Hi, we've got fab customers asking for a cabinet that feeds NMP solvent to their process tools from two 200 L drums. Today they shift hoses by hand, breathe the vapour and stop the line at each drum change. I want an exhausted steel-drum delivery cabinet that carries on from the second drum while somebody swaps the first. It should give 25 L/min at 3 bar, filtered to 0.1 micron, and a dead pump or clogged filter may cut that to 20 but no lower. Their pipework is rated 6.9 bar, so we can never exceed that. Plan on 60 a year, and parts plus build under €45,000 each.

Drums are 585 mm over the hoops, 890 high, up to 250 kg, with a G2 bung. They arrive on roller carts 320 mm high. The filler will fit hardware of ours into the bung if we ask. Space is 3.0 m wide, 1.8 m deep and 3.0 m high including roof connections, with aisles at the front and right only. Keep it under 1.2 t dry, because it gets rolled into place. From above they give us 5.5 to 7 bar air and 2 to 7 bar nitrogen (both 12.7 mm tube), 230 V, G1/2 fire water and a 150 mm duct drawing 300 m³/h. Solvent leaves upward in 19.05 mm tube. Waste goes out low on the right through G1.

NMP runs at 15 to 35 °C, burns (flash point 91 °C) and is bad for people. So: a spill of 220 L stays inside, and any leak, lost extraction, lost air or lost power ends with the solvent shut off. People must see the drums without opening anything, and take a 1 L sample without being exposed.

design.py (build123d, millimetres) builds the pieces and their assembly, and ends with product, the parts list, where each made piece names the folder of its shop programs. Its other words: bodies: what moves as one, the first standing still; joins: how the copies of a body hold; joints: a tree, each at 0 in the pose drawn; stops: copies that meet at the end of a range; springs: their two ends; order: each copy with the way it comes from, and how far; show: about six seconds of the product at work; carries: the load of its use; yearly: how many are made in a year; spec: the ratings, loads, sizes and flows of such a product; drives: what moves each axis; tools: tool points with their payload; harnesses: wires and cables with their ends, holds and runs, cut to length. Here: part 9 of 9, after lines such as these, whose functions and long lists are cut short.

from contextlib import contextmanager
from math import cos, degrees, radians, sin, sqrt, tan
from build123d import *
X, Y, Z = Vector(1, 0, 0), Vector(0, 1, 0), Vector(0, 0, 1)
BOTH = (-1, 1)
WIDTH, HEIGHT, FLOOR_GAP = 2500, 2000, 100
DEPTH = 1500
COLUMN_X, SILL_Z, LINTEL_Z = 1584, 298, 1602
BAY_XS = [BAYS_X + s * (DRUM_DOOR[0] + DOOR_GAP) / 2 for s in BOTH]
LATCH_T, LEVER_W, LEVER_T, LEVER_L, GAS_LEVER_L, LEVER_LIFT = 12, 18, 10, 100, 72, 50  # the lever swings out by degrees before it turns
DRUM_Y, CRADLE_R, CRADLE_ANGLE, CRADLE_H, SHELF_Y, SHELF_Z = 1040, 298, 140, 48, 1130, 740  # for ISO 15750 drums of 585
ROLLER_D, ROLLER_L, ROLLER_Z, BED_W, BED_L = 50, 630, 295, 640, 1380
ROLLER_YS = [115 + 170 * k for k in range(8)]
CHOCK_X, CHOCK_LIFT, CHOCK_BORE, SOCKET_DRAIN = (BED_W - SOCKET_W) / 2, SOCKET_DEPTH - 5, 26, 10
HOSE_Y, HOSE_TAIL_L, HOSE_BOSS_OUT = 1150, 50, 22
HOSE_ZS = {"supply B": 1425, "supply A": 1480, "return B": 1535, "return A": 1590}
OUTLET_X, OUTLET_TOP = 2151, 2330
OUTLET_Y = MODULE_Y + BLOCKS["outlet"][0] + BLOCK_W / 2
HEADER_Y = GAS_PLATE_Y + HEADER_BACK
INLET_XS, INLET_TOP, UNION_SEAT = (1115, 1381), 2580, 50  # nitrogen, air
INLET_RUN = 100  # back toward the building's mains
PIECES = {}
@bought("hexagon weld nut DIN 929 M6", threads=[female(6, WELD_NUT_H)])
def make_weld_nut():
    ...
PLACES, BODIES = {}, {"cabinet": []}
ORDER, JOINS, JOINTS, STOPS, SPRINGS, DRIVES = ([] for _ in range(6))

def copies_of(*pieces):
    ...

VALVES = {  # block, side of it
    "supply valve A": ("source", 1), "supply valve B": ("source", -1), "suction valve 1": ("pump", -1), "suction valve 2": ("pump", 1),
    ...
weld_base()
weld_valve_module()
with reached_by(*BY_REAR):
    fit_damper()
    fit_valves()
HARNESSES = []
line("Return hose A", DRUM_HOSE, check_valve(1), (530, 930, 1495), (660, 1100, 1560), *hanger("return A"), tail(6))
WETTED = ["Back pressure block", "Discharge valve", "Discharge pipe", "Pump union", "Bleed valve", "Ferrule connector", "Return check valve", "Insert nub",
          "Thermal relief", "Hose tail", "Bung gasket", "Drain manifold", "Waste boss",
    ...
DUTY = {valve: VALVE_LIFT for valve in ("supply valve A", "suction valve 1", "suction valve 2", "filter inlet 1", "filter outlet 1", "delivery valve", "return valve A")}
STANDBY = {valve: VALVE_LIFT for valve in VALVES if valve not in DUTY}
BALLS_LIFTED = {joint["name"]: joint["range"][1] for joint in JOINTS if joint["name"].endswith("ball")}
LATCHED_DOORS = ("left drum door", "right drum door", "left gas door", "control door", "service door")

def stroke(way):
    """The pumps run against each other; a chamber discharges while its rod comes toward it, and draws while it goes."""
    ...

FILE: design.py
product = {
    "name": "Dual-drum NMP chemical delivery cabinet",
    "yearly": 60,
    "pieces": {name: PIECES[name] for name in PLACES},
    "bodies": BODIES, "joins": JOINS, "joints": JOINTS, "stops": STOPS, "springs": SPRINGS, "drives": DRIVES, "order": ORDER, "harnesses": HARNESSES,
    "tools": [{"on": f"Left bed rail-{k + 1}", "at": [x, DRUM_Y, ROLLER_Z + ROLLER_D / 2], "payload_kg": 300} for k, x in enumerate(BAY_XS)],
    "carries": [{"on": [f"Roller-{first + k}" for k in range(5, 9)], "newtons": 3000} for first in (0, 8)],
    "show": [{"move": {f"{door} lever": LEVER_LIFT for door in LATCHED_DOORS}, "seconds": 0.3},
             {"move": {**{f"{door} latch": 90 for door in LATCHED_DOORS}, "right gas door latch": 40, "hatch lock": 90}, "seconds": 0.4},
             {"move": {**{door: 105 for door in LATCHED_DOORS}, "right gas door": 95, "right drum door": 85, "sample hatch": 60}, "seconds": 1.4},
             {"move": {f"drum chock {bay}": CHOCK_LIFT for bay in "AB"}, "seconds": 0.4},
             {"move": {f"roller {bay}{k + 1}": -360 for bay in "AB" for k in range(len(ROLLER_YS))}, "seconds": 0.6},
             {"move": {**{f"drum chock {bay}": 0 for bay in "AB"}, **DUTY}, "seconds": 0.4},
             *[{"move": stroke(way), "seconds": 0.3} for way in BOTH],
             *[{"move": {**stroke(way), **STANDBY, "back pressure valve": 1, "sample cock": 90}, "seconds": 0.3} for way in BOTH],
             {"move": {joint: 0 for joint in (*LATCHED_DOORS, "right gas door", "sample hatch", "sample cock", *VALVES, *stroke(1))}, "seconds": 1.3}],
    "spec": {"size": [WIDTH + 50, DEPTH + 75, 2660], "grams": 855_000,
             "wetted": copies_of(*WETTED), "meets": ["NMP"], "bar": 6.9, "range_c": [15, 35], "volts": 230, "watts": 500,
             "flows": [{"of": "NMP", "bar": 5.5, "in": [COLUMN_X, HOSE_Y, HOSE_ZS["supply A"]], "out": [OUTLET_X, OUTLET_Y, OUTLET_TOP - 10],
                        "open": {**DUTY, **BALLS_LIFTED}, "shut": {**DUTY, **BALLS_LIFTED, "delivery valve": 0}}],
             "loads": [{"in": copy, "bar": 6.9} for copy in ("Bowl tube-1", "Damper dome-1", "Pump chamber-1")],
             "mates": [["Sump outlet-1", "G1"], ["Drain nipple-2", "G1"], ["Drum insert-1", "G2"], ["Drum insert-2", "G2"], ["Fire elbow-1", "G1/2"],
                       ["Outlet riser-1", "tube 19.05", [OUTLET_X, OUTLET_Y, OUTLET_TOP], list(Z)],
                       *[[f"Inlet riser-{k + 1}", "tube 12.7", [x, HEADER_Y + INLET_RUN, INLET_TOP], list(Y)] for k, x in enumerate(INLET_XS)]]},
}
